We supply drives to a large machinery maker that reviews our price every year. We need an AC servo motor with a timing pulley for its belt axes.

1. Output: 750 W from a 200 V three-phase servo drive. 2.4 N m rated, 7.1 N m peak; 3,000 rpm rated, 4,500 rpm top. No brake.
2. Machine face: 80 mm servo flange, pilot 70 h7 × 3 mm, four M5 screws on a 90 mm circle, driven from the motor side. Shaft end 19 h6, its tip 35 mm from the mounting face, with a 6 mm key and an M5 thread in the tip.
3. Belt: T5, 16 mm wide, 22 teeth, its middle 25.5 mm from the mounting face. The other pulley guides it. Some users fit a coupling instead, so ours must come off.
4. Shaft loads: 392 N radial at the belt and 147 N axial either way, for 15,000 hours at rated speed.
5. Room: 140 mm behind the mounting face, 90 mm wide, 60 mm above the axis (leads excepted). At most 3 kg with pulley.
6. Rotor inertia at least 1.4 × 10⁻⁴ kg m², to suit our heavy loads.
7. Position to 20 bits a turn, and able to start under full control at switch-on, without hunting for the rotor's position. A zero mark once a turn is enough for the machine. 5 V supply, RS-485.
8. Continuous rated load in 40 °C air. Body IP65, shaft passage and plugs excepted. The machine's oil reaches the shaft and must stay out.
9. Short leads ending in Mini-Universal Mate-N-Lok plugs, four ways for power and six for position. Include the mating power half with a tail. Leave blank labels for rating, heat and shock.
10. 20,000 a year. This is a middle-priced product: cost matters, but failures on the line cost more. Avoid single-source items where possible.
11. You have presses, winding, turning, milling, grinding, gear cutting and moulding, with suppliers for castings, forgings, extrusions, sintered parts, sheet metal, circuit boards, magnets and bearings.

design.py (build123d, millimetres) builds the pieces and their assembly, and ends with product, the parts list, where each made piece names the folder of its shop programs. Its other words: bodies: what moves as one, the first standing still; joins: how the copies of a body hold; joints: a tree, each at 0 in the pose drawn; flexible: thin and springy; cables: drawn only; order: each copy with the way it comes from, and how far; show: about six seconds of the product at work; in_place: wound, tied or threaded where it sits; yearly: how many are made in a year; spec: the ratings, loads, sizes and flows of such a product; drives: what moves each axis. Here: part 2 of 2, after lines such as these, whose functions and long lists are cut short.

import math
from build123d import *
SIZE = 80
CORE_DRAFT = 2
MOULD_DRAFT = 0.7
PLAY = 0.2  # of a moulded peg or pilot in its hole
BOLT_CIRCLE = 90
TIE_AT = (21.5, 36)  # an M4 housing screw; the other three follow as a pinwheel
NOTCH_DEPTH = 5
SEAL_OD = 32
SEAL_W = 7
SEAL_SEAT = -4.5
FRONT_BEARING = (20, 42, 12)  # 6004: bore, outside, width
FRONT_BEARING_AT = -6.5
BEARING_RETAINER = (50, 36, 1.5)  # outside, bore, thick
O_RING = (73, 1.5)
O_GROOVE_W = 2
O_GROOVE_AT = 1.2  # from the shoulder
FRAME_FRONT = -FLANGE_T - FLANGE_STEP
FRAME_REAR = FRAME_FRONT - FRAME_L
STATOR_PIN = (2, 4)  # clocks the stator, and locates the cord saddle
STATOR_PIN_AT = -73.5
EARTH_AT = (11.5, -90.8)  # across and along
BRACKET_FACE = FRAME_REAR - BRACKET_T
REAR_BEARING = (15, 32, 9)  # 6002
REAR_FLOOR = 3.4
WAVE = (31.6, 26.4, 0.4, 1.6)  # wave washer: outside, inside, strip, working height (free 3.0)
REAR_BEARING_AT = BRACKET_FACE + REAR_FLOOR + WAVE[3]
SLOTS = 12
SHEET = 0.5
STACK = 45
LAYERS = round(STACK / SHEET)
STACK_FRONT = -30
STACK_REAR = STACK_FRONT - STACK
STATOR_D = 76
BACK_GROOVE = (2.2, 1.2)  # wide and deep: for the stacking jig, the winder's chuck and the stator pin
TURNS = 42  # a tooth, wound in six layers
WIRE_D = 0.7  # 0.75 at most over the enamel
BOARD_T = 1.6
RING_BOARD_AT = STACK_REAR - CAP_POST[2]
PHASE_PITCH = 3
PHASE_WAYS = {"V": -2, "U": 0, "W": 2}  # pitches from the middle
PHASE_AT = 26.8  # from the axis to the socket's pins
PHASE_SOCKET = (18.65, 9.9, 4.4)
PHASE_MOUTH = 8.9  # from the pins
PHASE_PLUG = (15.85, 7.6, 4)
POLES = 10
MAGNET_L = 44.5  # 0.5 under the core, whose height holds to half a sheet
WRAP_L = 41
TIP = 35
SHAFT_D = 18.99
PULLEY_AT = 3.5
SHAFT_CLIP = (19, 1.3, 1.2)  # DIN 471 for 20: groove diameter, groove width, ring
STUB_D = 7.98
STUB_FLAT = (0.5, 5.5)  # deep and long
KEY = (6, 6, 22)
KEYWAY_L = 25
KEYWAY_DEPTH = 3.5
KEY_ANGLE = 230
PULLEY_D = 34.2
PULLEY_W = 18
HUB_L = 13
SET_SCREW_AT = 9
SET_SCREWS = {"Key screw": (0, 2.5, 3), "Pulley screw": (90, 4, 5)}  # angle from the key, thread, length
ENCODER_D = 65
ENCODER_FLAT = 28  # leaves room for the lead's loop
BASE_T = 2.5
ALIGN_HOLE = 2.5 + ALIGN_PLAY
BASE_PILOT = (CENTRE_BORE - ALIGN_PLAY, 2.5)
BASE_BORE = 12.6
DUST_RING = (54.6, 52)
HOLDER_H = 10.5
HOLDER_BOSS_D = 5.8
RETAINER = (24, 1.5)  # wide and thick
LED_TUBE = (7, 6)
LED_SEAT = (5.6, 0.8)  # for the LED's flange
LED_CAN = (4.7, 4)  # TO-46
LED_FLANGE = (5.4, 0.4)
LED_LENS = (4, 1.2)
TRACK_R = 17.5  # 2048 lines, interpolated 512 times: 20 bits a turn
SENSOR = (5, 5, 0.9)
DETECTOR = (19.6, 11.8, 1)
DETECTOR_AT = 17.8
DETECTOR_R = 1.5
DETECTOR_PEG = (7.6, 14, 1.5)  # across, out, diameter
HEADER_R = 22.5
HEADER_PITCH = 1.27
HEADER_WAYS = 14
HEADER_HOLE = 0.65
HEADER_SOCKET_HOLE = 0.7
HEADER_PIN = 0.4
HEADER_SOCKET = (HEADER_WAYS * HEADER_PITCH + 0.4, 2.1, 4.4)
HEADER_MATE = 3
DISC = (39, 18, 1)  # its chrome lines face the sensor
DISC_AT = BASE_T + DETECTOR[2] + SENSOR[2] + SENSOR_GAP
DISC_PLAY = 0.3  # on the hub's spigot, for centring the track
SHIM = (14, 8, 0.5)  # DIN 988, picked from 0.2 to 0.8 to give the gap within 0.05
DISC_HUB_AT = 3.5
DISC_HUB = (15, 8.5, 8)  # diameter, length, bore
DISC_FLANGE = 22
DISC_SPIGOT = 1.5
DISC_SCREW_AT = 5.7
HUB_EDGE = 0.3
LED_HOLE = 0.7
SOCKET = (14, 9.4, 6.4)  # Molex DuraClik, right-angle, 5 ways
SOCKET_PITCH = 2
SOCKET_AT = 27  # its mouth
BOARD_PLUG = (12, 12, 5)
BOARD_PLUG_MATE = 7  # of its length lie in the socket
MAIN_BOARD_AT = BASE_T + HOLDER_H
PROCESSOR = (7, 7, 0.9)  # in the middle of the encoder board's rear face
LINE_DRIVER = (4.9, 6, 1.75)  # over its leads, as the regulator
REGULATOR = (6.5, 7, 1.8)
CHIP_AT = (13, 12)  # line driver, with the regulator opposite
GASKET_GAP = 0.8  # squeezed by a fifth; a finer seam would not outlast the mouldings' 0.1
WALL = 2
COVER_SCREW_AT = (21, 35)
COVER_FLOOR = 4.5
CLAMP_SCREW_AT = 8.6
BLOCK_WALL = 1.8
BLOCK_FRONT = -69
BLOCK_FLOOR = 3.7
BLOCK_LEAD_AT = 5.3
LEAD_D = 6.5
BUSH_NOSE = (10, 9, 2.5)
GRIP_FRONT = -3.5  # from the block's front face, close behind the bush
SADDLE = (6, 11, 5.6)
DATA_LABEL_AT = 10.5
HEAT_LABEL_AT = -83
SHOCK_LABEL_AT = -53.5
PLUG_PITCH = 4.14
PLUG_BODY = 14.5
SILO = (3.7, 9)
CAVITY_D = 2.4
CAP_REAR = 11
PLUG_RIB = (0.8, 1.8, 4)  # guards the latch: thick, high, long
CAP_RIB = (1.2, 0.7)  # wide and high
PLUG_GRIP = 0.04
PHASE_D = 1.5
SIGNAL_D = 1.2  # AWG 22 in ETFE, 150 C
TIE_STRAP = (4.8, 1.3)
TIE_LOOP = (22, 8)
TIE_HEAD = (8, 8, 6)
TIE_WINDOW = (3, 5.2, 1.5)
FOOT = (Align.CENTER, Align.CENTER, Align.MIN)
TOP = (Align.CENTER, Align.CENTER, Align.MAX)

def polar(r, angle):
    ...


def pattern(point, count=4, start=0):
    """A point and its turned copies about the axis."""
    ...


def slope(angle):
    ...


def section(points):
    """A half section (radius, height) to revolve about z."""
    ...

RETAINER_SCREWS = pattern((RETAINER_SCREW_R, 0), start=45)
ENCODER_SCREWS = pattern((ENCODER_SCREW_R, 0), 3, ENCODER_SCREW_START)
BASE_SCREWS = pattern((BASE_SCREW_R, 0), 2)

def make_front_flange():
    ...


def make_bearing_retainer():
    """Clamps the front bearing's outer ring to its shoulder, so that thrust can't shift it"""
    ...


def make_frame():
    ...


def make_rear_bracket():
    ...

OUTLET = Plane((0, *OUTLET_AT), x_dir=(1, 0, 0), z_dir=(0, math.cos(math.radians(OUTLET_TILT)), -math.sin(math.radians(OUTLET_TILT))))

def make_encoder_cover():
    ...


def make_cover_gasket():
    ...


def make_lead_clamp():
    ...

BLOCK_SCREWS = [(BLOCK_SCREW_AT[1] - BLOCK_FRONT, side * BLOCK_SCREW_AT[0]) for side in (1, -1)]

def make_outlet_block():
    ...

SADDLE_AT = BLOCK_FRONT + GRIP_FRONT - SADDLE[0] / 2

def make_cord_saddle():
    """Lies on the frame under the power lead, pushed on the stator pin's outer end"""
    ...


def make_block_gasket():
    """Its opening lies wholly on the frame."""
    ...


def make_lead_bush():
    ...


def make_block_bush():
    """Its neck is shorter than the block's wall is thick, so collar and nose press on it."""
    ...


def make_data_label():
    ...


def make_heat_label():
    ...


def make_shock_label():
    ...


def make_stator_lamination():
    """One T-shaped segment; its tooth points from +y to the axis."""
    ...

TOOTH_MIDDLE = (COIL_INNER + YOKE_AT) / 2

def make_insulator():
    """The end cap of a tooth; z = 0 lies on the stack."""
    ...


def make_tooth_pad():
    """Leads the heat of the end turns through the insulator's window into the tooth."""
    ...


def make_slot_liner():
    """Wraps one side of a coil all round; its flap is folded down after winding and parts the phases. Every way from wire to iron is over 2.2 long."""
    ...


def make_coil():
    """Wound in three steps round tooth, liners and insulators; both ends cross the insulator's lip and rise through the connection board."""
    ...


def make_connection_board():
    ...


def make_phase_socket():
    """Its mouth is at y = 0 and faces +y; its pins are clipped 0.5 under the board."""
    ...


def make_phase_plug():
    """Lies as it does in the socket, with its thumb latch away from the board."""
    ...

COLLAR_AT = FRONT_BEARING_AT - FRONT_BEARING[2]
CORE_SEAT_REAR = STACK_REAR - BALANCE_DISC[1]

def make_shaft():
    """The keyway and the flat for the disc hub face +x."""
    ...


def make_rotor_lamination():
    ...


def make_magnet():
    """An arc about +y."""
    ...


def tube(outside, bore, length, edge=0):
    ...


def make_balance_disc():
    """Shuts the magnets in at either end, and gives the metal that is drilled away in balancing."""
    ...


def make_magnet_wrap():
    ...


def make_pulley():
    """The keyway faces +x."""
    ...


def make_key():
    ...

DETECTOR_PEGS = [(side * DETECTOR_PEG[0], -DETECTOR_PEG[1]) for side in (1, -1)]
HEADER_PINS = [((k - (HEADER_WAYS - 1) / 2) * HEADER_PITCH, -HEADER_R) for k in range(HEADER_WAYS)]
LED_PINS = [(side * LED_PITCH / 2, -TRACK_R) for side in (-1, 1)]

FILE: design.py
def encoder_outline():
    with BuildSketch() as outline:
        Circle(ENCODER_D / 2)
        with Locations((0, ENCODER_FLAT)):
            Rectangle(ENCODER_D, ENCODER_D, align=(Align.CENTER, Align.MIN), mode=Mode.SUBTRACT)
    return outline.sketch


def make_encoder_base():
    with BuildPart() as base:
        extrude(encoder_outline(), amount=BASE_T, taper=CORE_DRAFT)
        Cylinder(BASE_PILOT[0] / 2, BASE_PILOT[1], align=TOP)
        chamfer(base.edges().group_by(Axis.Z)[0], 0.3)
        # A lip that centres the dust ring, open at the detector and at the base's own screws
        with BuildSketch(Plane.XY.offset(BASE_T)):
            Circle(DUST_RING[1] / 2 - 0.25)
            Circle(DUST_RING[1] / 2 - 1.5, mode=Mode.SUBTRACT)
            Rectangle(DETECTOR[0] + 2, ENCODER_D, align=(Align.CENTER, Align.MAX), mode=Mode.SUBTRACT)
            Rectangle(ENCODER_D, 7, mode=Mode.SUBTRACT)
        extrude(amount=1.2)
        with Locations(*[(x, y, BASE_T) for x, y in DETECTOR_PEGS]):
            Cylinder(DETECTOR_PEG[2] / 2, DETECTOR[2] + 0.3, align=FOOT)
        with Locations((0, -HEADER_R, BASE_T)):
            Box(HEADER_WAYS * HEADER_PITCH + 1, 2, 1.2, align=TOP, mode=Mode.SUBTRACT)  # room for the header's solder joints
        Hole(BASE_BORE / 2)
        with Locations(*ENCODER_SCREWS, *BASE_SCREWS):
            Hole(ALIGN_HOLE / 2)
    return base.part


def make_led_holder():
    """The dust ring with its retainer for the LED; z = 0 carries the main board, and the ring hangs below."""
    outer, inner, lean = DUST_RING[0] / 2, DUST_RING[1] / 2, HOLDER_H * slope(MOULD_DRAFT)
    with BuildPart() as holder:
        revolve(section([(inner - lean, 0), (outer + lean, 0), (outer, -HOLDER_H), (inner, -HOLDER_H)]), Axis.Z)
        with Locations(*ENCODER_SCREWS):
            Cone(HOLDER_BOSS_D / 2 - lean, HOLDER_BOSS_D / 2, HOLDER_H, align=TOP)
            Cone(ALIGN_HOLE / 2 + lean, ALIGN_HOLE / 2, HOLDER_H, align=TOP, mode=Mode.SUBTRACT)
        with BuildSketch():
            with Locations((0, -TRACK_R - LED_TUBE[0] / 2 - 1)):
                RectangleRounded(RETAINER[0], 2 * LED_TUBE[0] + 3, 2)
            Circle(inner + 0.5, mode=Mode.INTERSECT)
            with Locations((0, -HEADER_R)):
                RectangleRounded(HEADER_SOCKET[0] + 3 * PLAY, HEADER_SOCKET[1] + 3 * PLAY, 0.3, mode=Mode.SUBTRACT)
        extrude(amount=-RETAINER[1])
        with Locations((0, -TRACK_R)):
            Cone(LED_TUBE[0] / 2 - 0.1, LED_TUBE[0] / 2, LED_TUBE[1], align=TOP)
            Cone((LED_CAN[0] + PLAY) / 2 + 0.08, (LED_CAN[0] + PLAY) / 2, LED_TUBE[1], align=TOP, mode=Mode.SUBTRACT)
            Cylinder(LED_SEAT[0] / 2, LED_SEAT[1], align=TOP, mode=Mode.SUBTRACT)
    return holder.part


def make_disc_hub():
    """The disc lies on the flange's rear face, so that it goes on after the hub is locked; the set screw lies along -x."""
    (outside, length, bore), seat, spigot, c = DISC_HUB, DISC_AT - DISC_HUB_AT, (DISC[1] - DISC_PLAY) / 2, HUB_EDGE
    with BuildPart() as hub:
        revolve(section([(bore / 2 + c, 0), (DISC_FLANGE / 2, 0), (DISC_FLANGE / 2, seat), (spigot, seat), (spigot, seat + DISC_SPIGOT - c),
                         (spigot - c, seat + DISC_SPIGOT), (outside / 2, seat + DISC_SPIGOT), (outside / 2, length - c), (outside / 2 - c, length),
                         (bore / 2, length), (bore / 2, c)]), Axis.Z)
        with Locations(Location((0, 0, DISC_SCREW_AT), (0, -90, 0))):
            Cylinder(3 / 2, outside, align=FOOT, mode=Mode.SUBTRACT)
    return hub.part


def make_gap_shim():
    return tube(*SHIM)


def make_optical_sensor():
    with BuildPart() as sensor:
        Box(*SENSOR, align=FOOT)
    return sensor.part


def make_code_disc():
    return tube(*DISC)


def make_detector_board():
    with BuildPart() as board:
        with BuildSketch():
            with Locations((0, -DETECTOR_AT)):
                RectangleRounded(*DETECTOR[:2], DETECTOR_R)
            with Locations(*DETECTOR_PEGS):
                Circle((DETECTOR_PEG[2] + PLAY) / 2, mode=Mode.SUBTRACT)
            with Locations(*HEADER_PINS):
                Circle(HEADER_HOLE / 2, mode=Mode.SUBTRACT)
        extrude(amount=DETECTOR[2])
    return board.part


def make_encoder_board():
    with BuildPart() as board:
        with BuildSketch():
            add(encoder_outline())
            for points, d in ((ENCODER_SCREWS, ALIGN_HOLE), (HEADER_PINS, HEADER_SOCKET_HOLE), (LED_PINS, LED_HOLE)):
                with Locations(*points):
                    Circle(d / 2, mode=Mode.SUBTRACT)
        extrude(amount=BOARD_T)
    return board.part


def make_chip(size):
    with BuildPart() as chip:
        Box(*size, align=FOOT)
    return chip.part


def make_pin_header():
    with BuildPart() as header:
        Box(HEADER_WAYS * HEADER_PITCH, 2.1, 1, align=FOOT)
        with Locations(*[(x, 0, -DETECTOR[2] - 0.8) for x, _ in HEADER_PINS]):
            Box(HEADER_PIN, HEADER_PIN, 0.8 + HOLDER_H - HEADER_SOCKET[2] + HEADER_MATE, align=FOOT)
    return header.part


def make_header_socket():
    """Hangs under the encoder board, which so comes off without solder."""
    with BuildPart() as socket:
        Box(*HEADER_SOCKET, align=TOP)
        with Locations(*[(x, 0) for x, _ in HEADER_PINS]):
            Box(HEADER_PIN, 0.15, BOARD_T + 0.8, align=FOOT)
            with Locations((0, 0, -HEADER_SOCKET[2])):
                Box(HEADER_PIN - PLUG_GRIP, HEADER_PIN - PLUG_GRIP, HEADER_MATE + 0.8, align=FOOT, mode=Mode.SUBTRACT)
    return socket.part


def make_led():
    """A point source in the focus of the lens that closes its can."""
    (can, high), (lens, rise) = LED_CAN, LED_LENS
    radius = (lens**2 / 4 + rise**2) / (2 * rise)
    with BuildPart() as led:
        Cylinder(LED_FLANGE[0] / 2, LED_FLANGE[1], align=FOOT)
        Cylinder(can / 2, high, align=FOOT)
        with Locations((0, 0, high + rise - radius)):
            Sphere(radius)
        with Locations(*[(x, 0) for x, _ in LED_PINS]):
            Cylinder(0.23, BOARD_T + 1, align=TOP)
    return led.part


def make_board_socket():
    """Its mouth is at y = 0 and faces +y."""
    with BuildPart() as socket:
        Box(*SOCKET, align=(Align.CENTER, Align.MAX, Align.MIN))
        with Locations((0, 0, SOCKET[2] / 2)):
            Box(BOARD_PLUG[0] - PLUG_GRIP, BOARD_PLUG_MATE, BOARD_PLUG[2] - PLUG_GRIP, align=(Align.CENTER, Align.MAX, Align.CENTER), mode=Mode.SUBTRACT)
    return socket.part


def make_board_plug():
    with BuildPart() as plug:
        Box(*BOARD_PLUG, align=(Align.CENTER, Align.MIN, Align.CENTER))
        with BuildSketch(Plane.XZ.offset(-BOARD_PLUG[1])):
            with GridLocations(SOCKET_PITCH, 0, 5, 1):
                Circle(SIGNAL_D / 2)
        extrude(amount=2, mode=Mode.SUBTRACT)
    return plug.part


# ---------------------------------------------------------------- standard parts


def make_bearing_inner(size, land):
    with BuildPart() as ring:
        add(tube(land, size[0], size[2]))
        with Locations((0, 0, size[2] / 2)):
            Torus(land / 2, 1)
    return ring.part


def make_bearing_outer(size, land):
    with BuildPart() as ring:
        add(tube(size[1], land + 0.6, size[2], 0.3))
        with Locations((0, 0, size[2] / 2)):
            Torus(land / 2, 1.02, mode=Mode.SUBTRACT)
    return ring.part


def make_oil_seal():
    """The air side lies on z = 0 and faces the bearing; the spring side faces the machine, whose oil it keeps out."""
    r, h, w = FRONT_BEARING[0] / 2, (SEAL_OD - FRONT_BEARING[0]) / 2, SEAL_W
    case = [(0.93, 0), (1, 0.1), (1, 0.9), (0.93, 1), (0.76, 1), (0.72, 0.95), (0.72, 0.28)]
    lip = [(0.3, 0.28), (0.25, 0.42), (0.3, 0.56), (0.3, 0.76), (0.36, 0.8), (0.36, 0.88), (0.3, 0.95), (0.23, 0.95), (0, 0.72), (0.205, 0.28), (0.22, 0)]
    with BuildPart() as seal:
        revolve(section([(r + a * h, b * w) for a, b in case] + [(r + a * w, b * w) for a, b in lip]), Axis.Z)
        with Locations((0, 0, 0.66 * w)):
            Torus(r + 0.34 * w, 0.07 * w)  # garter spring
    return seal.part


def make_o_ring():
    with BuildPart() as ring:
        Torus(sum(O_RING) / 2, O_RING[1] / 2)
    return ring.part


def make_wave_washer():
    outside, inside, strip, high = WAVE
    wave, turns = (high - strip) / 2, [math.radians(10 * k) for k in range(36)]
    rims = [Edge.make_spline([(d / 2 * math.cos(a), d / 2 * math.sin(a), wave + wave * math.cos(3 * a)) for a in turns], periodic=True)
            for d in (inside, outside)]
    with BuildPart() as washer:
        extrude(Face.make_surface_from_curves(*rims), amount=strip, dir=(0, 0, 1))
    return washer.part


def make_shaft_circlip():
    inner, lug, back, hole, wide, gap = SHAFT_CLIP[0] / 2, 4, 2.6, 2, 4, 3.6
    across = gap / 2 + wide / 2
    with BuildPart() as ring:
        with BuildSketch() as flat:
            with Locations((0, 0.2 * back)):
                Circle(inner + 0.8 * back)
            with Locations((-across, -0.6 * inner), (across, -0.6 * inner)):
                Rectangle(wide, inner + lug, align=(Align.CENTER, Align.MAX))
            Circle(inner + lug, mode=Mode.INTERSECT)
            Circle(inner, mode=Mode.SUBTRACT)
            Rectangle(gap, inner + 2 * lug, align=(Align.CENTER, Align.MAX), mode=Mode.SUBTRACT)
            fillet(flat.vertices(), 0.15 * back)
            down = math.sqrt((inner + lug - hole) ** 2 - across**2)
            with Locations((-across, -down), (across, -down)):
                Circle(hole / 2, mode=Mode.SUBTRACT)
        extrude(amount=SHAFT_CLIP[2])
    return ring.part


def shank(d, length, point):
    return section([(0, 0), (d / 2, 0), (d / 2, point - length), (d / 2 - point, -length), (0, -length)])


def make_cap_screw(d, length):
    """ISO 4762."""
    head, key = {3: (5.5, 2.5), 4: (7, 3)}[d]
    with BuildPart() as screw:
        Cylinder(head / 2, d, align=FOOT)
        chamfer(screw.edges().group_by(Axis.Z)[-1], d / 10)
        revolve(shank(d, length, 0.12 * d), Axis.Z)
        with BuildSketch(Plane.XY.offset(d)):
            RegularPolygon(key / 2, 6, major_radius=False)
        extrude(amount=-0.55 * d, mode=Mode.SUBTRACT)
    return screw.part


def make_pan_screw(d, length):
    """ISO 7045, or with a point the tapping screw of ISO 7049."""
    head, high = {2.2: (4.2, 1.8), 2.5: (5, 2.1), 3: (5.6, 2.4)}[d]
    with BuildPart() as screw:
        Cylinder(head / 2, high, align=FOOT)
        fillet(screw.edges().group_by(Axis.Z)[-1], 0.55 * high)
        revolve(shank(d, length, 0.4 * d if d == 2.2 else 0.12 * d), Axis.Z)
        with BuildSketch(Plane.XY.offset(high)):
            Rectangle(0.52 * head, 0.12 * head)
            Rectangle(0.12 * head, 0.52 * head)
        extrude(amount=-0.55 * high, mode=Mode.SUBTRACT)
    return screw.part


def make_button_screw(d, length):
    """ISO 7380."""
    head, high, key = {3: (5.7, 1.65, 2)}[d]
    with BuildPart() as screw:
        Cylinder(head / 2, high, align=FOOT)
        fillet(screw.edges().group_by(Axis.Z)[-1], 0.8 * high)
        revolve(shank(d, length, 0.12 * d), Axis.Z)
        with BuildSketch(Plane.XY.offset(high)):
            RegularPolygon(key / 2, 6, major_radius=False)
        extrude(amount=-0.65 * high, mode=Mode.SUBTRACT)
    return screw.part


def make_stator_pin():
    """ISO 8752, as fitted; its spring keeps it in the hole while the frame is hot."""
    (d, length), wall = STATOR_PIN, 0.4
    with BuildPart() as pin:
        add(tube(d, d - 2 * wall, length, 0.15))
        Box(d, 0.2, length, align=(Align.MIN, Align.CENTER, Align.MIN), mode=Mode.SUBTRACT)
    return pin.part


def make_set_screw(d, length):
    """ISO 4026."""
    with BuildPart() as screw:
        revolve(shank(d, length, 0.12 * d), Axis.Z)
        with BuildSketch():
            RegularPolygon(d / 4, 6, major_radius=False)
        extrude(amount=-0.39 * length, mode=Mode.SUBTRACT)
    return screw.part


TAG = (5.5, 0.3, 4.5, 6, 3)  # ring, sheet, screw to bend, bend to eye, tail's width
SPRING_WASHER = (6.2, 0.8, 1.3)  # outside, thick, width of its section


def make_earth_tag():
    ring, sheet, bend, tail, wide = TAG
    with BuildPart() as tag:
        Cylinder(ring / 2, sheet, align=FOOT)
        with Locations((bend / 2, 0, sheet / 2)):
            Box(bend, wide, sheet)
        with Locations(Location((bend, 0, sheet / 2), (90, 0, 0))):
            Cylinder(sheet / 2, wide)
        with Locations(Location((bend, 0, sheet / 2), (0, -45, 0))):
            with Locations((tail / 2, 0, 0)):
                Box(tail, wide, sheet)
            with Locations((tail, 0, 0)):
                Cylinder(wide / 2, sheet)
                Cylinder(0.7, 3 * sheet, mode=Mode.SUBTRACT)
        Cylinder(1.6, 3 * sheet, mode=Mode.SUBTRACT)
    return tag.part


def make_spring_washer():
    """DIN 127 B for M3, pressed flat."""
    outside, thick, wide = SPRING_WASHER
    with BuildPart() as washer:
        add(tube(outside, outside - 2 * wide, thick))
        with Locations(Location((outside / 2, 0, thick / 2), (30, 0, 0))):
            Box(outside / 2, 0.25, 4 * thick, mode=Mode.SUBTRACT)
    return washer.part


def cavities(columns):
    return [((k - (columns - 1) / 2) * PLUG_PITCH, row * PLUG_PITCH / 2) for row in (-1, 1) for k in range(columns)]


def make_plug(columns):
    """The wires enter at z = 0; the latch lies on +y."""
    wide, high = columns * PLUG_PITCH + 1.6, 2 * PLUG_PITCH + 1.6
    with BuildPart() as plug:
        with BuildSketch():
            RectangleRounded(wide, high, 0.6)
        extrude(amount=PLUG_BODY)
        with BuildSketch(Plane.XY.offset(PLUG_BODY)):
            with Locations(*cavities(columns)):
                RectangleRounded(SILO[0], SILO[0], 0.6)
        extrude(amount=SILO[1])
        with BuildSketch(Plane.YZ):
            Polygon((high / 2, 8), (high / 2 + 1.8, 8), (high / 2 + 2.2, 1), (high / 2 + 3.4, 1), (high / 2 + 2.8, PLUG_BODY + 5),
                    (high / 2 + 1.6, PLUG_BODY + 5), (high / 2 + 1.8, 10), (high / 2, 10), align=None)
        extrude(amount=1.8, both=True)
        with Locations(*[(side * 3.2, high / 2, 0) for side in (1, -1)]):
            Box(*PLUG_RIB, align=(Align.CENTER, Align.MIN, Align.MIN))
        with Locations(*cavities(columns)):
            Hole(CAVITY_D / 2)
            Box(3.4, 3.4, 4, align=FOOT, mode=Mode.SUBTRACT)
    return plug.part


def make_harness_cap():
    """The machine's half of the power connector; its mouth is at z = 0."""
    body = 2 * PLUG_PITCH + 1.6
    with BuildPart() as cap:
        with BuildSketch():
            RectangleRounded(body + 1.4, body + 1.4, 0.8)
        extrude(amount=SILO[1] + 2)
        with BuildSketch():
            RectangleRounded(body, body, 0.6)
        extrude(amount=SILO[1] + 2 + CAP_REAR)
        with Locations(*[(side * (body / 2 + 1.5), 0, 2) for side in (1, -1)]):
            Box(1.8, 4, SILO[1] + 2, align=FOOT)  # panel ears
        with Locations((0, 0, SILO[1] + 2)):
            Box(CAP_RIB[0], body + 2 * CAP_RIB[1], CAP_REAR, align=FOOT)
        with Locations(*cavities(2)):
            Box(SILO[0] - PLUG_GRIP, SILO[0] - PLUG_GRIP, SILO[1], align=FOOT, mode=Mode.SUBTRACT)
            Hole(CAVITY_D / 2)
    return cap.part


def make_crimp_pin():
    with BuildPart() as pin:
        revolve(section([(0, 3), (0.9, 3), (0.9, 0), (CAVITY_D / 2, 0), (CAVITY_D / 2, 8), (0.7, 9), (0.7, 16), (0.3, 17), (0, 17)]), Axis.Z)
    return pin.part


# The leads are coiled in a plane that leans back over the outlets: x to the right, y up along it, z out of it
COIL_HEADING = 31
COIL_LEAN = 37
LEADS = Pos(-89, -5, 117) * Rot(0, 0, COIL_HEADING) * Rot(COIL_LEAN, 0, 0)
TIE_TURN = 33  # of the tie's loop in that plane
TIE_TAIL = [(-11, -7), (-19, -15), (-32, -19), (-46, -15), (-58, -2), (-62, 17), (-58, 32), (-48, 40), (-36, 41), (-23, 36), (-11, 25), (0, 11)]


def make_cable_tie():
    """Closed round three leads, with its uncut tail bent back to the bundle."""
    (wide, thick), (long, high) = TIE_STRAP, TIE_LOOP
    across = Plane((0, 0, 0), x_dir=(*polar(1, TIE_TURN), 0), z_dir=(*polar(1, TIE_TURN - 90), 0))
    head = across.from_local_coords((-long / 2 + 1.5, high / 2 + 1.5, 0))
    with BuildPart() as tie:
        with BuildSketch(across):
            SlotOverall(long + 2 * thick, high + 2 * thick)
            SlotOverall(long, high, mode=Mode.SUBTRACT)
        extrude(amount=wide / 2, both=True)
        with BuildSketch(Plane.XY.offset(high / 2 - 1)):
            with Locations(Location((head.X, head.Y), TIE_TURN)):
                RectangleRounded(*TIE_HEAD[:2], 1.6)
        extrude(amount=TIE_HEAD[2])
        fillet(tie.faces().sort_by(Axis.Z)[-1].edges(), 0.8)
        with Locations(Location((head.X, head.Y, high / 2 - 1 + TIE_HEAD[2]), (0, 0, TIE_TURN))):
            Box(*TIE_WINDOW, align=TOP, mode=Mode.SUBTRACT)  # the pawl's window
        with BuildLine() as tail:
            Spline(*[(x, y, high / 2 + 2.5) for x, y in TIE_TAIL])
        with BuildSketch(Plane(tail.line @ 0, x_dir=(0, 0, 1), z_dir=tail.line % 0)):
            Rectangle(wide, thick, rotation=40)
        sweep(path=tail.line)
    return tie.part


# ---------------------------------------------------------------- places

MOTOR = Location(Plane((0, 0, SIZE / 2), x_dir=(0, 1, 0), z_dir=(1, 0, 0)))  # z along the shaft, y up
BACK = Rot(0, 180, 0)
ROTOR = MOTOR * Rot(0, 0, KEY_ANGLE)
REAR = MOTOR * Pos(0, 0, BRACKET_FACE) * BACK
DISC_PLACE = ROTOR * Pos(0, 0, BRACKET_FACE) * BACK
SEAT = REAR * Location(OUTLET)
BLOCK = Pos(BLOCK_FRONT, 0, SIZE + GASKET_GAP)
BLOCK_BUSH = BLOCK * Pos(-BLOCK_WALL, 0, BLOCK_LEAD_AT) * Rot(0, 90, 0)
EARTH = Pos(EARTH_AT[1], EARTH_AT[0], SIZE) * Rot(0, 0, -100)
TEETH_PLACES = [MOTOR * Rot(0, 0, 360 * k / SLOTS) * Pos(0, 0, STACK_REAR + STACK / 2) for k in range(SLOTS)]
TOOTH_SIDES = [tooth * turn for tooth in TEETH_PLACES for turn in (Rot(0, 0, 0), BACK)]
RING_PLACE = MOTOR * Pos(0, 0, RING_BOARD_AT) * BACK
PHASE_PLACE = RING_PLACE * Pos(0, PHASE_AT + PHASE_MOUTH, BOARD_T)
SOCKET_PLACE = REAR * Pos(0, SOCKET_AT, MAIN_BOARD_AT + BOARD_T)
ENCODER_PLUG = LEADS * Location(Plane((-26, 30, 3), x_dir=(-0.54, 0.42, 0.73), z_dir=(-0.84, -0.2, -0.5)))
POWER_PLUG = LEADS * Location(Plane((-1, 6, -10), x_dir=(0.93, 0.37, 0), z_dir=(-0.37, 0.93, -0.05)))
HARNESS_CAP = POWER_PLUG * Pos(0, 0, PLUG_BODY)
PIN_AT = 4
SIDE = Pos(0, -SIZE / 2, SIZE / 2) * Rot(90, 0, 0)


def set_screw_place(name, tip):
    angle, _, length = SET_SCREWS[name]
    return ROTOR * Rot(0, 0, angle) * Pos(tip + length, 0, PULLEY_AT + SET_SCREW_AT) * Rot(0, 90, 0)


if __name__ == "__main__":
    stator_lamination, rotor_lamination, magnet = make_stator_lamination(), make_rotor_lamination(), make_magnet()
    insulator, tooth_pad, slot_liner, coil = make_insulator(), make_tooth_pad(), make_slot_liner(), make_coil()
    balance_disc, o_ring, crimp_pin = make_balance_disc(), make_o_ring(), make_crimp_pin()
    housing_screw, cover_screw, block_screw = make_cap_screw(4, 12), make_cap_screw(3, 8), make_pan_screw(3, 8)
    encoder_screw, base_screw, clamp_screw = make_pan_screw(2.5, 20), make_pan_screw(2.5, 8), make_pan_screw(2.2, 6.5)
    retainer_screw = make_button_screw(3, 8)
    assembly = Compound(children=[
        MOTOR * Pos(0, 0, FRAME_FRONT) * make_frame(),  # Frame-1
        MOTOR * make_front_flange(),  # Front flange-1
        REAR * make_rear_bracket(),  # Rear bracket-1
        *[MOTOR * Pos(x, y, -NOTCH_DEPTH) * housing_screw for x, y in pattern(TIE_AT)],  # Front screw
        *[REAR * Pos(-x, y, 0) * housing_screw for x, y in pattern(TIE_AT)],  # Rear screw
        MOTOR * Pos(0, 0, FRAME_FRONT - O_GROOVE_AT - O_GROOVE_W / 2) * o_ring,  # O-ring-1
        MOTOR * Pos(0, 0, FRAME_REAR + O_GROOVE_AT + O_GROOVE_W / 2) * o_ring,  # O-ring-2

        *[tooth * Pos(0, 0, k * SHEET - STACK / 2) * stator_lamination for tooth in TEETH_PLACES for k in range(LAYERS)],  # Stator lamination
        *[side * Pos(0, 0, STACK / 2) * insulator for side in TOOTH_SIDES],  # Insulator
        *[side * Pos(0, TOOTH_MIDDLE, STACK / 2) * tooth_pad for side in TOOTH_SIDES],  # Tooth pad
        *[side * slot_liner for side in TOOTH_SIDES],  # Slot liner
        *[tooth * coil for tooth in TEETH_PLACES],  # Coil
        RING_PLACE * make_connection_board(),  # Connection board-1
        PHASE_PLACE * make_phase_socket(),  # Phase socket-1
        PHASE_PLACE * make_phase_plug(),  # Phase plug-1
        Pos(STATOR_PIN_AT, 0, (SIZE + STATOR_D) / 2 - BACK_GROOVE[1] + PLAY) * make_stator_pin(),  # Stator pin-1
        ROTOR * make_shaft(),  # Shaft-1
        *[ROTOR * Pos(0, 0, STACK_FRONT - (k + 1) * SHEET) * rotor_lamination for k in range(LAYERS)],  # Rotor lamination
        *[ROTOR * Pos(0, 0, z) * balance_disc for z in (STACK_FRONT, CORE_SEAT_REAR)],  # Balance disc
        *[ROTOR * Rot(0, 0, 360 * k / POLES) * Pos(0, 0, STACK_FRONT - MAGNET_L) * magnet for k in range(POLES)],  # Magnet
        ROTOR * Pos(0, 0, STACK_REAR + (STACK - WRAP_L) / 2) * make_magnet_wrap(),  # Magnet wrap-1
        MOTOR * Pos(0, 0, COLLAR_AT) * make_bearing_outer(FRONT_BEARING, 27),  # Front bearing outer-1
        ROTOR * Pos(0, 0, COLLAR_AT) * make_bearing_inner(FRONT_BEARING, 27),  # Front bearing inner-1
        MOTOR * Pos(0, 0, REAR_BEARING_AT) * make_bearing_outer(REAR_BEARING, 20.4),  # Rear bearing outer-1
        ROTOR * Pos(0, 0, REAR_BEARING_AT) * make_bearing_inner(REAR_BEARING, 20.4),  # Rear bearing inner-1
        MOTOR * Pos(0, 0, COLLAR_AT - BEARING_RETAINER[2]) * make_bearing_retainer(),  # Bearing retainer-1
        *[MOTOR * Pos(x, y, COLLAR_AT - BEARING_RETAINER[2]) * BACK * retainer_screw for x, y in RETAINER_SCREWS],  # Retainer screw
        ROTOR * Pos(0, 0, FRONT_BEARING_AT) * make_shaft_circlip(),  # Shaft circlip-1
        MOTOR * Pos(0, 0, BRACKET_FACE + REAR_FLOOR) * make_wave_washer(),  # Wave washer-1
        MOTOR * Pos(0, 0, SEAL_SEAT) * make_oil_seal(),  # Oil seal-1
        ROTOR * Pos(SHAFT_D / 2 - KEYWAY_DEPTH, 0, TIP - KEYWAY_L + KEY[2] / 2) * Rot(0, 90, 0) * make_key(),  # Key-1
        ROTOR * Pos(0, 0, PULLEY_AT) * make_pulley(),  # Pulley-1
        set_screw_place("Key screw", SHAFT_D / 2 - KEYWAY_DEPTH + KEY[1]) * make_set_screw(*SET_SCREWS["Key screw"][1:]),  # Key screw-1
        set_screw_place("Pulley screw", SHAFT_D / 2) * make_set_screw(*SET_SCREWS["Pulley screw"][1:]),  # Pulley screw-1
        REAR * make_encoder_base(),  # Encoder base-1
        REAR * Pos(0, 0, BASE_T) * make_detector_board(),  # Detector board-1
        REAR * Pos(0, -TRACK_R, BASE_T + DETECTOR[2]) * make_optical_sensor(),  # Optical sensor-1
        *[REAR * Pos(x, y, BASE_T) * base_screw for x, y in BASE_SCREWS],  # Base screw
        REAR * Pos(0, -HEADER_R, BASE_T + DETECTOR[2]) * make_pin_header(),  # Pin header-1
        DISC_PLACE * Pos(0, 0, DISC_HUB_AT - SHIM[2]) * make_gap_shim(),  # Gap shim-1
        DISC_PLACE * Pos(0, 0, DISC_HUB_AT) * make_disc_hub(),  # Disc hub-1
        DISC_PLACE * Pos(0, 0, DISC_AT) * make_code_disc(),  # Code disc-1
        DISC_PLACE * Pos(STUB_FLAT[0] - STUB_D / 2 - 4, 0, DISC_HUB_AT + DISC_SCREW_AT) * Rot(0, -90, 0) * make_set_screw(3, 4),  # Hub screw-1
        REAR * Pos(0, 0, MAIN_BOARD_AT) * make_led_holder(),  # LED holder-1
        REAR * Pos(0, -TRACK_R, MAIN_BOARD_AT) * BACK * make_led(),  # LED-1
        REAR * Pos(0, 0, MAIN_BOARD_AT) * make_encoder_board(),  # Encoder board-1
        REAR * Pos(0, 0, MAIN_BOARD_AT + BOARD_T) * make_chip(PROCESSOR),  # Processor-1
        REAR * Pos(CHIP_AT[0], CHIP_AT[1], MAIN_BOARD_AT + BOARD_T) * make_chip(LINE_DRIVER),  # Line driver-1
        REAR * Pos(-CHIP_AT[0], CHIP_AT[1], MAIN_BOARD_AT + BOARD_T) * make_chip(REGULATOR),  # Regulator-1
        REAR * Pos(0, -HEADER_R, MAIN_BOARD_AT) * make_header_socket(),  # Header socket-1
        SOCKET_PLACE * make_board_socket(),  # Board socket-1
        SOCKET_PLACE * Pos(0, -BOARD_PLUG_MATE, SOCKET[2] / 2) * make_board_plug(),  # Board plug-1
        *[REAR * Pos(x, y, MAIN_BOARD_AT + BOARD_T) * encoder_screw for x, y in ENCODER_SCREWS],  # Encoder screw
        REAR * make_cover_gasket(),  # Cover gasket-1
        REAR * make_encoder_cover(),  # Encoder cover-1
        *[REAR * Pos(x, y, COVER_FLOOR) * cover_screw for x, y in pattern(COVER_SCREW_AT)],  # Cover screw
        SEAT * make_lead_clamp(),  # Lead clamp-1
        *[SEAT * Pos(side * CLAMP_SCREW_AT, 0, WALL) * clamp_screw for side in (1, -1)],  # Clamp screw
        SEAT * make_lead_bush(),  # Lead bush-1
        BLOCK_BUSH * make_block_bush(),  # Block bush-1
        Pos(0, 0, -GASKET_GAP) * BLOCK * make_block_gasket(),  # Block gasket-1
        BLOCK * make_outlet_block(),  # Outlet block-1
        *[BLOCK * Pos(x, y, BLOCK_FLOOR) * block_screw for x, y in BLOCK_SCREWS],  # Block screw
        EARTH * make_earth_tag(),  # Earth tag-1
        EARTH * Pos(0, 0, TAG[1]) * make_spring_washer(),  # Spring washer-1
        EARTH * Pos(0, 0, TAG[1] + SPRING_WASHER[1]) * make_pan_screw(3, 5),  # Earth screw-1
        Pos(SADDLE_AT, 0, SIZE) * make_cord_saddle(),  # Cord saddle-1
        REAR * Pos(SIZE / 2 - (DATA_LABEL_AT - GASKET_GAP) * slope(MOULD_DRAFT), 0, DATA_LABEL_AT) * Rot(0, 90 - MOULD_DRAFT, 0) * make_data_label(),  # Data label-1
        SIDE * Pos(HEAT_LABEL_AT, 0) * make_heat_label(),  # Heat label-1
        SIDE * Pos(SHOCK_LABEL_AT, -1) * make_shock_label(),  # Shock label-1
        ENCODER_PLUG * make_plug(3),  # Encoder plug-1
        POWER_PLUG * make_plug(2),  # Power plug-1
        *[plug * Pos(x, y, PIN_AT) * crimp_pin for plug, n in ((POWER_PLUG, 2), (ENCODER_PLUG, 3)) for x, y in cavities(n)],  # Crimp pin
        HARNESS_CAP * make_harness_cap(),  # Harness cap-1
        LEADS * make_cable_tie(),  # Cable tie-1
    ])


# ---------------------------------------------------------------- wiring


def spot(place, x=0, y=0, z=0):
    return (place * Pos(x, y, z)).position


def way(place, x=0, y=0, z=1):
    return spot(place, x, y, z) - spot(place)


def cable(d, finish, points, start=None, end=None):
    """A smooth run through points on the motor; start and end fix its direction there."""
    points = [Vector(p) for p in points]
    legs = [b - a for a, b in zip(points, points[1:])]
    inner = [a.normalized() * b.length + b.normalized() * a.length for a, b in zip(legs, legs[1:])]
    ways = [Vector(start or legs[0]), *inner, Vector(end or legs[-1])]
    return {"d": d, "finish": finish, "through": [["housing", [round(v, 2) for v in p], [round(v, 3) for v in w.normalized()]] for p, w in zip(points, ways)]}


def coiled(points):
    return [spot(LEADS, *p) for p in points]


ENCODER_LOOP = coiled([(-5, 9, -20), (7, 19, -18), (19, 33, -16), (37, 42, -16), (54, 36, -15), (61, 20, -12), (57, 2, -6), (45, -9, -1), (31, -12, 1),
                       (14, -7, 1), (1, 2, 0), (-9, 16, 0), (-16, 26, 1)])
POWER_LOOP = coiled([(32, -21, -15), (45, -13, -12), (53, 0, -9), (55, 17, -7), (48, 38, -5), (29, 47, -4), (10, 41, -2), (2, 24, -1), (7, 7, -1), (13, -1, -3)])
HARNESS_LOOP = coiled([(-23, 21, 1), (-14, 7, 0), (-5, -5, 0), (10, -15, 1), (29, -19, 2), (52, -12, -1), (65, 7, -5), (67, 29, -8), (58, 49, -10), (42, 59, -11),
                       (21, 62, -12), (-3, 57, -12), (-14, 50, -12)])
SERVICE_LOOP = [(3.5, 32.5, 13, 10), (12.5, 32.5, 9.5, 20), (2, 32, 2, 20), (-5, 32.5, 5, 10), (-7.5, 34, 8.5, 70)]  # x, y, z and the cores' twist
LOOP_PITCH = 1.3  # from core to core
WAY_PITCH = (1.1, 0.5)  # in the outlet's way the cores lie in two staggered rows
PLUG_BOW = (-3, 4, -1)  # of each core, from its cavity in the board's plug
EARTH_SLACK = [(-83.5, -1.6, 84.6), (-87.5, -3.6, 85.2), (-91.3, -3.2, 86), (-93, -0.2, 86.2)]  # so that the earth core tears last
BUSH_END = WALL + BUSH_NOSE[2]
JACKET_END = GRIP_FRONT - SADDLE[0] + BLOCK_WALL - 1.5  # behind the cord grip
POWER_CORES = {"U": "red plastic", "V": "white plastic", "W": "black plastic", "earth": "#7fae2a plastic"}
SIGNAL_CORES = {"0 V": "black plastic", "5 V": "white plastic", "data +": "#7fb2d9 plastic", "data -": "#6a3d8f plastic", "shield": "#5c6b5c plastic"}
HARNESS_CORES = ["#1f5fb0 plastic", "#6b3f2a plastic", "black plastic", "#7fae2a plastic"]


def phase_wire(phase):
    """From the jacket's end in the outlet block, in a bow, down into the phase plug."""
    k = PHASE_WAYS[phase]
    start = spot(BLOCK_BUSH, -0.4 if k else -1.6, -0.8 * k, JACKET_END)
    mouth, contact = [spot(PHASE_PLACE, k * PHASE_PITCH, y, PHASE_SOCKET[2] / 2) for y in (PHASE_PLUG[1] + 0.5, 2.5)]
    bow = ((start.X + mouth.X) / 2 - 0.7, (start.Y + mouth.Y) / 2, start.Z + 0.3)
    return cable(PHASE_D, POWER_CORES[phase], [start, bow, mouth, contact], (-1, -0.15 * k, 0.25), (0, 0, -1))


def signal_wire(k, finish):
    """From the jacket's end to the board's plug, by a loop that lets the cover come off before the plug is pulled."""
    outlet = SEAT * Pos(WAY_PITCH[0] * k, -WAY_PITCH[1] * (k % 2))
    loop = [spot(REAR * Pos(x, y, z) * Rot(0, 0, -twist), y=LOOP_PITCH * k) for x, y, z, twist in SERVICE_LOOP]
    cavity = SOCKET_PLACE * Pos(SOCKET_PITCH * k, BOARD_PLUG[1] - BOARD_PLUG_MATE, SOCKET[2] / 2)
    plug = [spot(cavity, *PLUG_BOW), spot(cavity), spot(cavity, y=-1.7)]
    return cable(SIGNAL_D, finish, [spot(outlet, z=-2), spot(outlet, 0, 1.2, -8), *loop, *plug], -way(SEAT), (0, 0, -1))


def into_plug(d, finish, loop, plug, cavity, through=()):
    """A core from the end of a lead's jacket to its pin."""
    start = loop[-1] + way(plug, *cavity, 0) * 0.4
    return cable(d, finish, [start, *through, spot(plug, *cavity, 0), spot(plug, *cavity, PIN_AT + 2)], loop[-1] - loop[-2], way(plug))


# Supply and wiring. The servo drive stands in its own cabinet; overload trip, dynamic brake and emergency stop are its own.
#   Motor: three phases from the drive, to 200 V, 4 A rms rated and 12 A rms at peak torque, for a ninth of the time at most. Power plug, power lead (4 x 0.75 mm2),
#     cord grip, phase plug and socket (600 V, 8.5 A, 125 C), connection board, twelve coils in star. The earth core ends on the earth tag, on bare metal of the frame.
#   Encoder: 5 V, 0.1 A from the drive, and one RS-485 pair to its encoder input. Encoder plug, encoder lead, board socket;
#     the encoder board makes 3.3 V and reads the optical sensor through the pin header; the sensor holds the LED's light steady. Sine and cosine
#     give the angle, the index its zero, and the pole tracks the magnets' place at switch-on; their offset is stored at the final test.
#     The bracket reaches 90 to 110 C at rated load in air of 40 C, so all chips, the board socket and its plug are of the 125 C grade.
cables = [
    cable(LEAD_D, "black rubber", [spot(BLOCK_BUSH, z=JACKET_END), spot(BLOCK_BUSH, z=BUSH_END - 1), *POWER_LOOP], way(BLOCK_BUSH)),
    *[phase_wire(phase) for phase in PHASE_WAYS],
    cable(PHASE_D, POWER_CORES["earth"], [spot(BLOCK_BUSH, 1.5, 0, JACKET_END), *EARTH_SLACK, spot(EARTH, TAG[2] + TAG[3] * 0.71, 0, TAG[3] * 0.71 + TAG[1])],
          -way(BLOCK_BUSH)),
    *[into_plug(PHASE_D, finish, POWER_LOOP, POWER_PLUG, cavity, [p + way(POWER_PLUG, *cavity, 0) * 0.5 for p in coiled([(15, -7, -8), (7, -7, -11)])])
      for finish, cavity in zip(POWER_CORES.values(), cavities(2))],
    cable(LEAD_D, "black rubber", [spot(SEAT, z=-2), spot(SEAT, z=BUSH_END - 1), *ENCODER_LOOP], way(SEAT)),
    *[signal_wire(k - 2, finish) for k, finish in enumerate(SIGNAL_CORES.values())],
    *[into_plug(SIGNAL_D, finish, ENCODER_LOOP, ENCODER_PLUG, cavity) for finish, cavity in zip(SIGNAL_CORES.values(), cavities(3))],
    cable(LEAD_D + 1.8, "black rubber", ENCODER_LOOP[-4:-1]),  # heat-shrunk sleeve
    cable(LEAD_D + 0.5, "black rubber", HARNESS_LOOP),
    cable(LEAD_D + 1.5, "black rubber", HARNESS_LOOP[-4:-1]),
    *[cable(PHASE_D + 0.5, finish, [HARNESS_LOOP[-1] + way(HARNESS_CAP, *cavity, 0) * 0.5, spot(HARNESS_CAP, *cavity, SILO[1] + CAP_REAR + 2),
                                    spot(HARNESS_CAP, *cavity, SILO[1] + 4)], HARNESS_LOOP[-1] - HARNESS_LOOP[-2], -way(HARNESS_CAP))
      for finish, cavity in zip(HARNESS_CORES, cavities(2))],
]


def copies(name, count, first=1):
    return [f"{name}-{k}" for k in range(first, first + count)]


def put(names, side, travel):
    return {"put": [names] if isinstance(names, str) else names, "from": [round(v, 4) for v in side], "travel": travel}


def made(folder, material, finish, **more):
    return {"folder": folder, "material": material, "finish": finish, **more}


FORWARD, REARWARD, UP = (1, 0, 0), (-1, 0, 0), (0, 0, 1)
STACKS = [copies("Stator lamination", LAYERS, 1 + k * LAYERS) for k in range(SLOTS)]
CORE = copies("Rotor lamination", LAYERS)
DISCS = copies("Balance disc", 2)
MAGNETS = copies("Magnet", POLES)
THREAD_LOCKED = {"Frame-1": copies("Front screw", 4) + copies("Rear screw", 4) + copies("Block screw", 2),
                 "Front flange-1": copies("Retainer screw", 4),
                 "Rear bracket-1": copies("Cover screw", 4) + copies("Encoder screw", 3) + copies("Base screw", 2),
                 "Pulley-1": ["Key screw-1", "Pulley screw-1"], "Disc hub-1": ["Hub screw-1"]}


def segment_steps(k):
    """One tooth: its sheets are stacked on hole and groove as they leave the die and baked into a pack, which is insulated and wound."""
    front, rear = 2 * k + 1, 2 * k + 2
    return [{"put": STACKS[k][:1]}, *[put(sheet, FORWARD, 5) for sheet in STACKS[k][1:]],
            put(f"Insulator-{front}", FORWARD, 10), put(f"Insulator-{rear}", REARWARD, 10),
            put(f"Tooth pad-{front}", FORWARD, 10), put(f"Tooth pad-{rear}", REARWARD, 10),
            *[put(f"Slot liner-{n}", way(TOOTH_SIDES[n - 1], 1, 0, 0), 10) for n in (front, rear)],
            {"put": [f"Coil-{k + 1}"], "in_place": "wound"}]


product = {
    "name": "AC servo motor 750 W with timing pulley",
    "yearly": 20000,
    "pieces": {
        "Frame": made("frame", "aluminium 6063-T6", "anodised aluminium"),
        "Front flange": made("front_flange", "aluminium A380", "#989896 aluminium"),
        "Rear bracket": made("rear_bracket", "aluminium A380", "#989896 aluminium"),
        "Bearing retainer": made("bearing_retainer", "steel DC01", "zinc steel"),
        "Stator lamination": made("stator_lamination", "electrical steel M400-50A", "steel"),
        "Insulator": made("insulator", "PPS-GF40", "#e8e2cf plastic"),
        "Tooth pad": made("tooth_pad", "silicone", "grey rubber"),
        "Slot liner": made("slot_liner", "PET", "white plastic"),  # PEN film of class F (155 C), worked like PET
        "Connection board": made("connection_board", "FR4", "green plastic"),
        "Shaft": made("shaft", "steel C45", "steel"),  # induction-hardened to 55 HRC where the seal runs, before grinding
        "Rotor lamination": made("rotor_lamination", "electrical steel M400-50A", "steel"),
        "Balance disc": made("balance_disc", "aluminium 5052-H32", "aluminium"),
        "Pulley": made("pulley", "brass C360", "brass"),
        "Encoder base": made("encoder_base", "PPS-GF40", "black plastic"),
        "LED holder": made("led_holder", "PPS-GF40", "black plastic"),
        "Disc hub": made("disc_hub", "aluminium 6061-T6", "aluminium"),
        "Detector board": made("detector_board", "FR4", "green plastic"),
        "Encoder board": made("encoder_board", "FR4", "green plastic"),
        "Encoder cover": made("encoder_cover", "PBT-GF30 V0", "black plastic"),
        "Cover gasket": made("cover_gasket", "silicone", "#d8ccb0 rubber"),
        "Lead clamp": made("lead_clamp", "PBT-GF30 V0", "black plastic"),
        "Outlet block": made("outlet_block", "PBT-GF30 V0", "black plastic"),
        "Block gasket": made("block_gasket", "silicone", "#d8ccb0 rubber"),
        "Lead bush": made("lead_bush", "rubber NBR", "black rubber"),
        "Block bush": made("block_bush", "rubber NBR", "black rubber"),
        "Cord saddle": made("cord_saddle", "PBT-GF30 V0", "black plastic"),
        "Data label": made("data_label", "PET", "white plastic"),
        "Heat label": made("heat_label", "PET", "#e6dfc6 plastic"),
        "Shock label": made("shock_label", "PET", "#d9c23c plastic"),
        "Coil": {"bought": f"enamelled copper wire {WIRE_D}, class F, {TURNS} turns", "material": "copper", "finish": "copper", "grams": 19},
        "Magnet": {"bought": "sintered NdFeB arc magnet N38SH 11.4 x 3 x 44.5, nickel-plated", "material": "NdFeB", "finish": "nickel", "grams": 10},
        "Magnet wrap": {"bought": "aramid cord, wound wet in epoxy", "material": "aramid cord", "finish": "#c9a83c plastic", "grams": 1.7, "flexible": True},
        # Order as 6004-2RZ/C3 and 6002-2RZ/C3: sealed on both sides without contact, with a 150 C grease for life
        "Front bearing outer": {"bought": "BEARING 6004"},
        "Front bearing inner": {"bought": "BEARING 6004"},
        "Rear bearing outer": {"bought": "BEARING 6002"},
        "Rear bearing inner": {"bought": "BEARING 6002"},
        "Shaft circlip": {"bought": "shaft circlip DIN 471 20 x 1.2, groove 19 x 1.3", "material": "spring steel", "finish": "blackened spring steel", "grams": 1.3, "flexible": True},
        "Wave washer": {"bought": "wave spring washer for a 32 bore, 31.6 x 26.4 x 0.4, free height 3, 50 N", "material": "spring steel", "finish": "bright steel", "grams": 0.7, "flexible": True},
        "Oil seal": {"bought": "rotary shaft seal 20 x 32 x 7, type A, nbr", "material": "rubber", "finish": "black rubber", "grams": 8},
        "O-ring": {"bought": "ORING 73x1.5"},
        "Key": {"bought": "parallel key DIN6885 A 6 x 6 x 22, steel C45", "material": "steel C45", "finish": "bright steel", "grams": 5.8},
        "Code disc": {"bought": "glass code disc PD2S 39-2048, 39 x 18 x 1, 2048 lines, index and pole tracks", "material": "glass", "finish": "clear", "grams": 2.3},
        "Optical sensor": {"bought": "phased-array encoder sensor iC-PD3948, optoQFN32 5 x 5, with amplifiers and light control, 125 C", "material": "glass",
                         "finish": "clear", "grams": 0.07},
        "LED": {"bought": "point-source infrared LED iC-TL85, 850 nm, TO-46 with collimating lens, 125 C", "material": "glass", "finish": "clear", "grams": 0.3},
        "Processor": {"bought": "microcontroller with two 12-bit converters and comparators, QFN48 7 x 7, 125 C", "material": "epoxy", "finish": "black plastic", "grams": 0.14},
        "Line driver": {"bought": "RS-485 driver and receiver, half duplex, 3.3 V, SO-8, 125 C", "material": "epoxy", "finish": "black plastic", "grams": 0.08},
        "Regulator": {"bought": "voltage regulator 3.3 V, SOT-223, 125 C", "material": "epoxy", "finish": "black plastic", "grams": 0.12},
        "Gap shim": {"bought": "shim ring 8 x 14 x 0.5, steel, DIN 988", "material": "steel strip, cold rolled", "finish": "steel", "grams": 0.407},
        "Pin header": {"bought": "pin header 1x14, 1.27 mm pitch, long pins", "material": "brass", "finish": "black plastic", "grams": 0.35},
        "Header socket": {"bought": "pin header, female 1x14, 1.27 mm pitch, 4.4 mm high", "material": "brass", "finish": "black plastic", "grams": 0.35},
        "Board socket": {"bought": "Molex DuraClik right-angle socket 502352-0500, 5 ways, 3 A, 125 C", "material": "high-temperature nylon",
                         "finish": "#eee8d5 plastic", "grams": 0.7},
        "Board plug": {"bought": "Molex DuraClik ISL plug 560123-0500, 5 ways, with retainer 560125-0500 and crimp contacts 560124, 3 A, 125 C", "material": "PBT",
                       "finish": "white plastic", "grams": 0.8},
        "Phase socket": {"bought": "right-angle socket of the Micro-Fit 3.0 pattern, 3 of 5 ways loaded, gold-plated, 600 V 8.5 A, 125 C", "material": "PBT-GF30 V0",
                         "finish": "black plastic", "grams": 1.2},
        "Phase plug": {"bought": "plug of the Micro-Fit 3.0 pattern, 5 ways, with 3 gold-plated crimp contacts, 600 V 8.5 A, 125 C", "material": "PBT-GF30 V0",
                       "finish": "black plastic", "grams": 1},
        "Earth tag": {"bought": "solder tag M3, tail bent up 45 deg", "material": "brass, tinned", "finish": "tinned", "grams": 0.1},
        "Encoder plug": {"bought": "Mini-Universal Mate-N-Lok plug 172168-1, 6 ways", "material": "PA6", "finish": "#ddd2ae plastic", "grams": 2},
        "Power plug": {"bought": "Mini-Universal Mate-N-Lok plug 172167-1, 4 ways, 600 V 9 A", "material": "PA6", "finish": "#ddd2ae plastic", "grams": 1.4},
        "Harness cap": {"bought": "Mini-Universal Mate-N-Lok cap 172159-1 with sockets, 4 ways", "material": "PA6", "finish": "#ddd2ae plastic", "grams": 2.2},
        "Crimp pin": {"bought": "Mini-Universal Mate-N-Lok crimp pin", "material": "brass, tinned", "finish": "tinned", "grams": 0.15},
        "Cable tie": {"bought": "cable tie 4.8 x 250, nylon, 220 N", "material": "pa66", "finish": "natural white nylon", "grams": 1.8, "flexible": True},
        "Spring washer": {"bought": "spring lock washer M3, DIN 127 B, 3.1 x 6.2 x 0.8", "material": "zinc steel", "finish": "zinc steel", "grams": 0.114},
        "Front screw": {"bought": "ISO4762 M4x12", "finish": "blackened steel"},
        "Rear screw": {"bought": "ISO4762 M4x12", "finish": "blackened steel"},
        "Retainer screw": {"bought": "ISO7380 M3x8", "finish": "blackened steel"},
        "Stator pin": {"bought": "slotted spring pin ISO 8752 2 x 4, heavy duty", "material": "spring steel", "finish": "blackened spring steel", "grams": 0.06},
        "Base screw": {"bought": "ISO7045 M2.5x8", "finish": "zinc steel"},
        "Cover screw": {"bought": "ISO4762 M3x8", "finish": "zinc steel"},
        "Block screw": {"bought": "ISO7045 M3x8", "finish": "blackened steel"},
        "Earth screw": {"bought": "ISO7045 M3x5", "finish": "zinc steel"},
        "Encoder screw": {"bought": "ISO7045 M2.5x20", "finish": "zinc steel"},
        "Clamp screw": {"bought": "TAPPING 2.2x6.5", "finish": "blackened steel"},
        "Key screw": {"bought": "ISO4026 M2.5x3", "finish": "blackened steel"},
        "Pulley screw": {"bought": "ISO4026 M4x5", "finish": "blackened steel"},
        "Hub screw": {"bought": "ISO4026 M3x4", "finish": "blackened steel"},
    },
    "bodies": {
        "housing": ["Frame-1"],
        "rotor": ["Shaft-1", *CORE, *DISCS, *MAGNETS, "Magnet wrap-1", "Front bearing inner-1", "Rear bearing inner-1", "Shaft circlip-1", "Key-1", "Pulley-1",
                  "Key screw-1", "Pulley screw-1", "Gap shim-1", "Disc hub-1", "Code disc-1", "Hub screw-1"],
    },
    "joins": [
        # The laminations are baked into packs by their bonding varnish
        *[[a, b, "glue"] for stack in [*STACKS, CORE] for a, b in zip(stack, stack[1:])],
        *[[a[LAYERS // 2], b[LAYERS // 2], "weld"] for a, b in zip(STACKS, STACKS[1:] + STACKS[:1])],
        [STACKS[0][LAYERS // 2], "Frame-1", "press"],
        ["Stator pin-1", "Frame-1", "press"],
        ["Cord saddle-1", "Stator pin-1", "press"],
        # Impregnating varnish sets insulators, pads, liners and coils on their teeth
        *[[f"{name}-{2 * k + 1 + end}", stack[end - 1], "glue"] for k, stack in enumerate(STACKS) for end in (0, 1) for name in ("Insulator", "Tooth pad")],
        *[[f"Slot liner-{k + 1}", f"Coil-{k // 2 + 1}", "glue"] for k in range(2 * SLOTS)],
        *[[f"Insulator-{k + 1}", f"Coil-{k // 2 + 1}", "glue"] for k in range(2 * SLOTS)],
        *[[name, "Connection board-1", "solder"] for name in copies("Coil", SLOTS)],
        ["Phase socket-1", "Connection board-1", "solder"],
        ["Phase plug-1", "Phase socket-1", "press"],  # it latches, and a thumb frees it
        # The core is pressed over the knurl as one pack
        *[[sheet, "Shaft-1", "press"] for sheet in CORE + DISCS],
        *[[name, DISCS[0], "glue"] for name in MAGNETS],
        *[[name, "Magnet wrap-1", "glue"] for name in MAGNETS],
        [DISCS[1], CORE[-1], "glue"],  # the rear disc goes on while the epoxy is wet
        ["Front bearing inner-1", "Shaft-1", "press"],
        ["Rear bearing inner-1", "Shaft-1", "press"],
        ["Shaft circlip-1", "Shaft-1", "snap"],
        ["Oil seal-1", "Front flange-1", "press"],
        ["Code disc-1", "Disc hub-1", "glue"],
        ["Detector board-1", "Encoder base-1", "glue"],
        ["Optical sensor-1", "Detector board-1", "solder"],
        ["Pin header-1", "Detector board-1", "solder"],
        ["Header socket-1", "Encoder board-1", "solder"],
        *[[name, "Encoder board-1", "solder"] for name in ("Processor-1", "Line driver-1", "Regulator-1")],
        ["Header socket-1", "Pin header-1", "press"],  # sprung contacts that pull apart
        ["LED-1", "Encoder board-1", "solder"],
        ["Board socket-1", "Encoder board-1", "solder"],
        ["Board plug-1", "Board socket-1", "press"],  # it latches, and a thumb frees it
        ["Data label-1", "Encoder cover-1", "glue"],
        ["Heat label-1", "Frame-1", "glue"],
        ["Shock label-1", "Frame-1", "glue"],
        # The pins latch in their plugs by barbs, and the cap by the plug's catch
        *[[pin, "Power plug-1", "press"] for pin in copies("Crimp pin", 4)],
        *[[pin, "Encoder plug-1", "press"] for pin in copies("Crimp pin", 6, 5)],
        ["Harness cap-1", "Power plug-1", "press"],
        # Thread-locker, which a key undoes; on the block's screws it also seals the two holes into the frame
        *[[screw, seat, "glue"] for seat, screws in THREAD_LOCKED.items() for screw in screws],
    ],
    "joints": [{"name": "shaft", "type": "hinge", "on": "housing", "moves": "rotor", "at": [0, 0, SIZE / 2], "axis": [1, 0, 0]}],
    "drives": [{"joint": "shaft", "by": ["Coil-1", "Magnet-1"], "rated": 2.4, "peak": 7.1, "speed": 4500 * 6, "brake": False}],
    "cables": cables,
    "order": [
        *[{"group": f"segment {k + 1}", "steps": segment_steps(k)} for k in range(SLOTS)],
        {"group": "ring", "steps": [{"put": ["@segment 1"]}, *[put(f"@segment {k + 1}", FORWARD, 70) for k in range(1, SLOTS)]]},
        {"group": "terminals", "steps": [{"put": ["Connection board-1"]}, put("Phase socket-1", REARWARD, 5)]},
        {"group": "stator", "steps": [{"put": ["@ring"]}, put("@terminals", REARWARD, 10)]},
        {"group": "core", "steps": [{"put": CORE[:1]}, *[put(sheet, REARWARD, 5) for sheet in CORE[1:]]]},
        {"group": "rotor", "steps": [{"put": ["Shaft-1"]}, put(DISCS[0], REARWARD, 90), put("@core", REARWARD, 90),
                                     *[put(name, way(ROTOR * Rot(0, 0, 360 * k / POLES), 0, 1, 0), 10) for k, name in enumerate(MAGNETS)],
                                     put(DISCS[1], REARWARD, 45), {"put": ["Magnet wrap-1"], "in_place": "wound"},
                                     put(["Rear bearing inner-1", "Rear bearing outer-1"], REARWARD, 30)]},
        {"group": "front end", "steps": [{"put": ["Front flange-1"]}, put(["Front bearing outer-1", "Front bearing inner-1"], REARWARD, 20),
                                         put("Bearing retainer-1", REARWARD, 10), put(copies("Retainer screw", 4), REARWARD, 10),
                                         put("O-ring-1", REARWARD, 20), put("@rotor", REARWARD, 65), put("Shaft circlip-1", FORWARD, 45)]},
        {"group": "rear end", "steps": [{"put": ["Rear bracket-1"]}, put("Wave washer-1", FORWARD, 15), put("O-ring-2", FORWARD, 15)]},
        {"group": "detector", "steps": [{"put": ["Detector board-1"]}, put("Optical sensor-1", REARWARD, 5), put("Pin header-1", REARWARD, 5)]},
        {"group": "main board", "steps": [{"put": ["Encoder board-1"]}, put("LED-1", FORWARD, 6), put("Header socket-1", FORWARD, 6),
                                          put(["Processor-1", "Line driver-1", "Regulator-1"], REARWARD, 5), put("Board socket-1", REARWARD, 5)]},
        {"group": "block", "steps": [{"put": ["Outlet block-1"]}, put("Block bush-1", FORWARD, 10)]},
        {"group": "clamp", "steps": [{"put": ["Lead clamp-1"]}, put("Lead bush-1", way(SEAT), 10)]},
        {"put": ["Frame-1"]},
        put("Stator pin-1", UP, 10),
        put("@stator", REARWARD, 80),  # into the frame at 150 C, with the top segment's groove on the pin
        put("@front end", FORWARD, 110),
        put(copies("Front screw", 4), FORWARD, 20),
        put("@rear end", REARWARD, 30),
        put(copies("Rear screw", 4), REARWARD, 15),
        put("Oil seal-1", FORWARD, 42),
        # Gasket and block ride forward on the power lead's jacket while its plug and earth tag go on; the block's screws then grip the lead
        put("Cord saddle-1", UP, 10),
        put("Phase plug-1", UP, 15),
        put("Earth tag-1", UP, 10),
        put("Spring washer-1", UP, 10),
        put("Earth screw-1", UP, 10),
        put("Block gasket-1", UP, 10),
        put("@block", UP, 15),
        put(copies("Block screw", 2), UP, 20),
        put("Encoder base-1", REARWARD, 20),
        put("@detector", REARWARD, 15),
        put("Gap shim-1", REARWARD, 15),  # picked from the measured height of the sensor over the shaft's shoulder
        put("Disc hub-1", REARWARD, 15),
        put("Hub screw-1", way(DISC_PLACE, -1, 0, 0), 10),
        # Under a microscope, with the rotor turning, the disc is nudged until its track runs true within 2 um (24 arcsec), and its glue is cured by UV
        put("Code disc-1", REARWARD, 15),
        # Seen through the disc, the sensor's marks are brought on the track within 0.02, and the base is locked there
        put(copies("Base screw", 2), REARWARD, 15),
        put("LED holder-1", REARWARD, 15),
        put("@main board", REARWARD, 10),
        put(copies("Encoder screw", 3), REARWARD, 22),
        put("Board plug-1", UP, 12),
        put("Cover gasket-1", REARWARD, 22),
        put("Encoder cover-1", REARWARD, 25),
        put(copies("Cover screw", 4), REARWARD, 26),
        put("@clamp", way(SEAT), 10),
        put(copies("Clamp screw", 2), way(SEAT), 10),
        put(["Data label-1", "Heat label-1", "Shock label-1"], (0, -1, 0), 10),
        put("Key-1", way(ROTOR, 1, 0, 0), 10),
        put("Pulley-1", FORWARD, 35),
        *[put(f"{name}-1", way(ROTOR, *polar(1, angle), 0), 10) for name, (angle, _, _) in SET_SCREWS.items()],
        put("Power plug-1", way(POWER_PLUG), 10),
        put(copies("Crimp pin", 4), -way(POWER_PLUG), 22),
        put("Encoder plug-1", way(ENCODER_PLUG), 10),
        put(copies("Crimp pin", 6, 5), -way(ENCODER_PLUG), 22),
        put("Harness cap-1", way(POWER_PLUG), 12),
        {"put": ["Cable tie-1"], "in_place": "tied"},  # round the coiled leads, which alone hold it
    ],
    "show": [{"move": {"shaft": 90}, "seconds": 0.8}, {"move": {"shaft": -90}, "seconds": 1}, {"move": {"shaft": 1080}, "seconds": 2.7, "steady": True},
             {"move": {"shaft": 720}, "seconds": 1.5}],
    "spec": {
        "grams": 2620,  # 2.5 kg and the pulley
        "volts": 200,  # from the servo drive, which has the fuse and the overload trip
        "watts": 750,
        "ip": 65,  # of the body; plugs and shaft passage are excepted
        "mates": [["Front flange-1", f"PCD {BOLT_CIRCLE}"]],
        "loads": [{"on": "Pulley-1", "newtons": 392, "way": [0, 0, -1], "at": [PULLEY_AT + HUB_L + PULLEY_W / 2, 0, (SIZE + PULLEY_D) / 2]},
                  {"on": "Shaft-1", "newtons": 147, "way": [-1, 0, 0], "at": [TIP, 0, SIZE / 2]},
                  {"joint": "shaft", "newton_metres": 7.1}],
    },
}
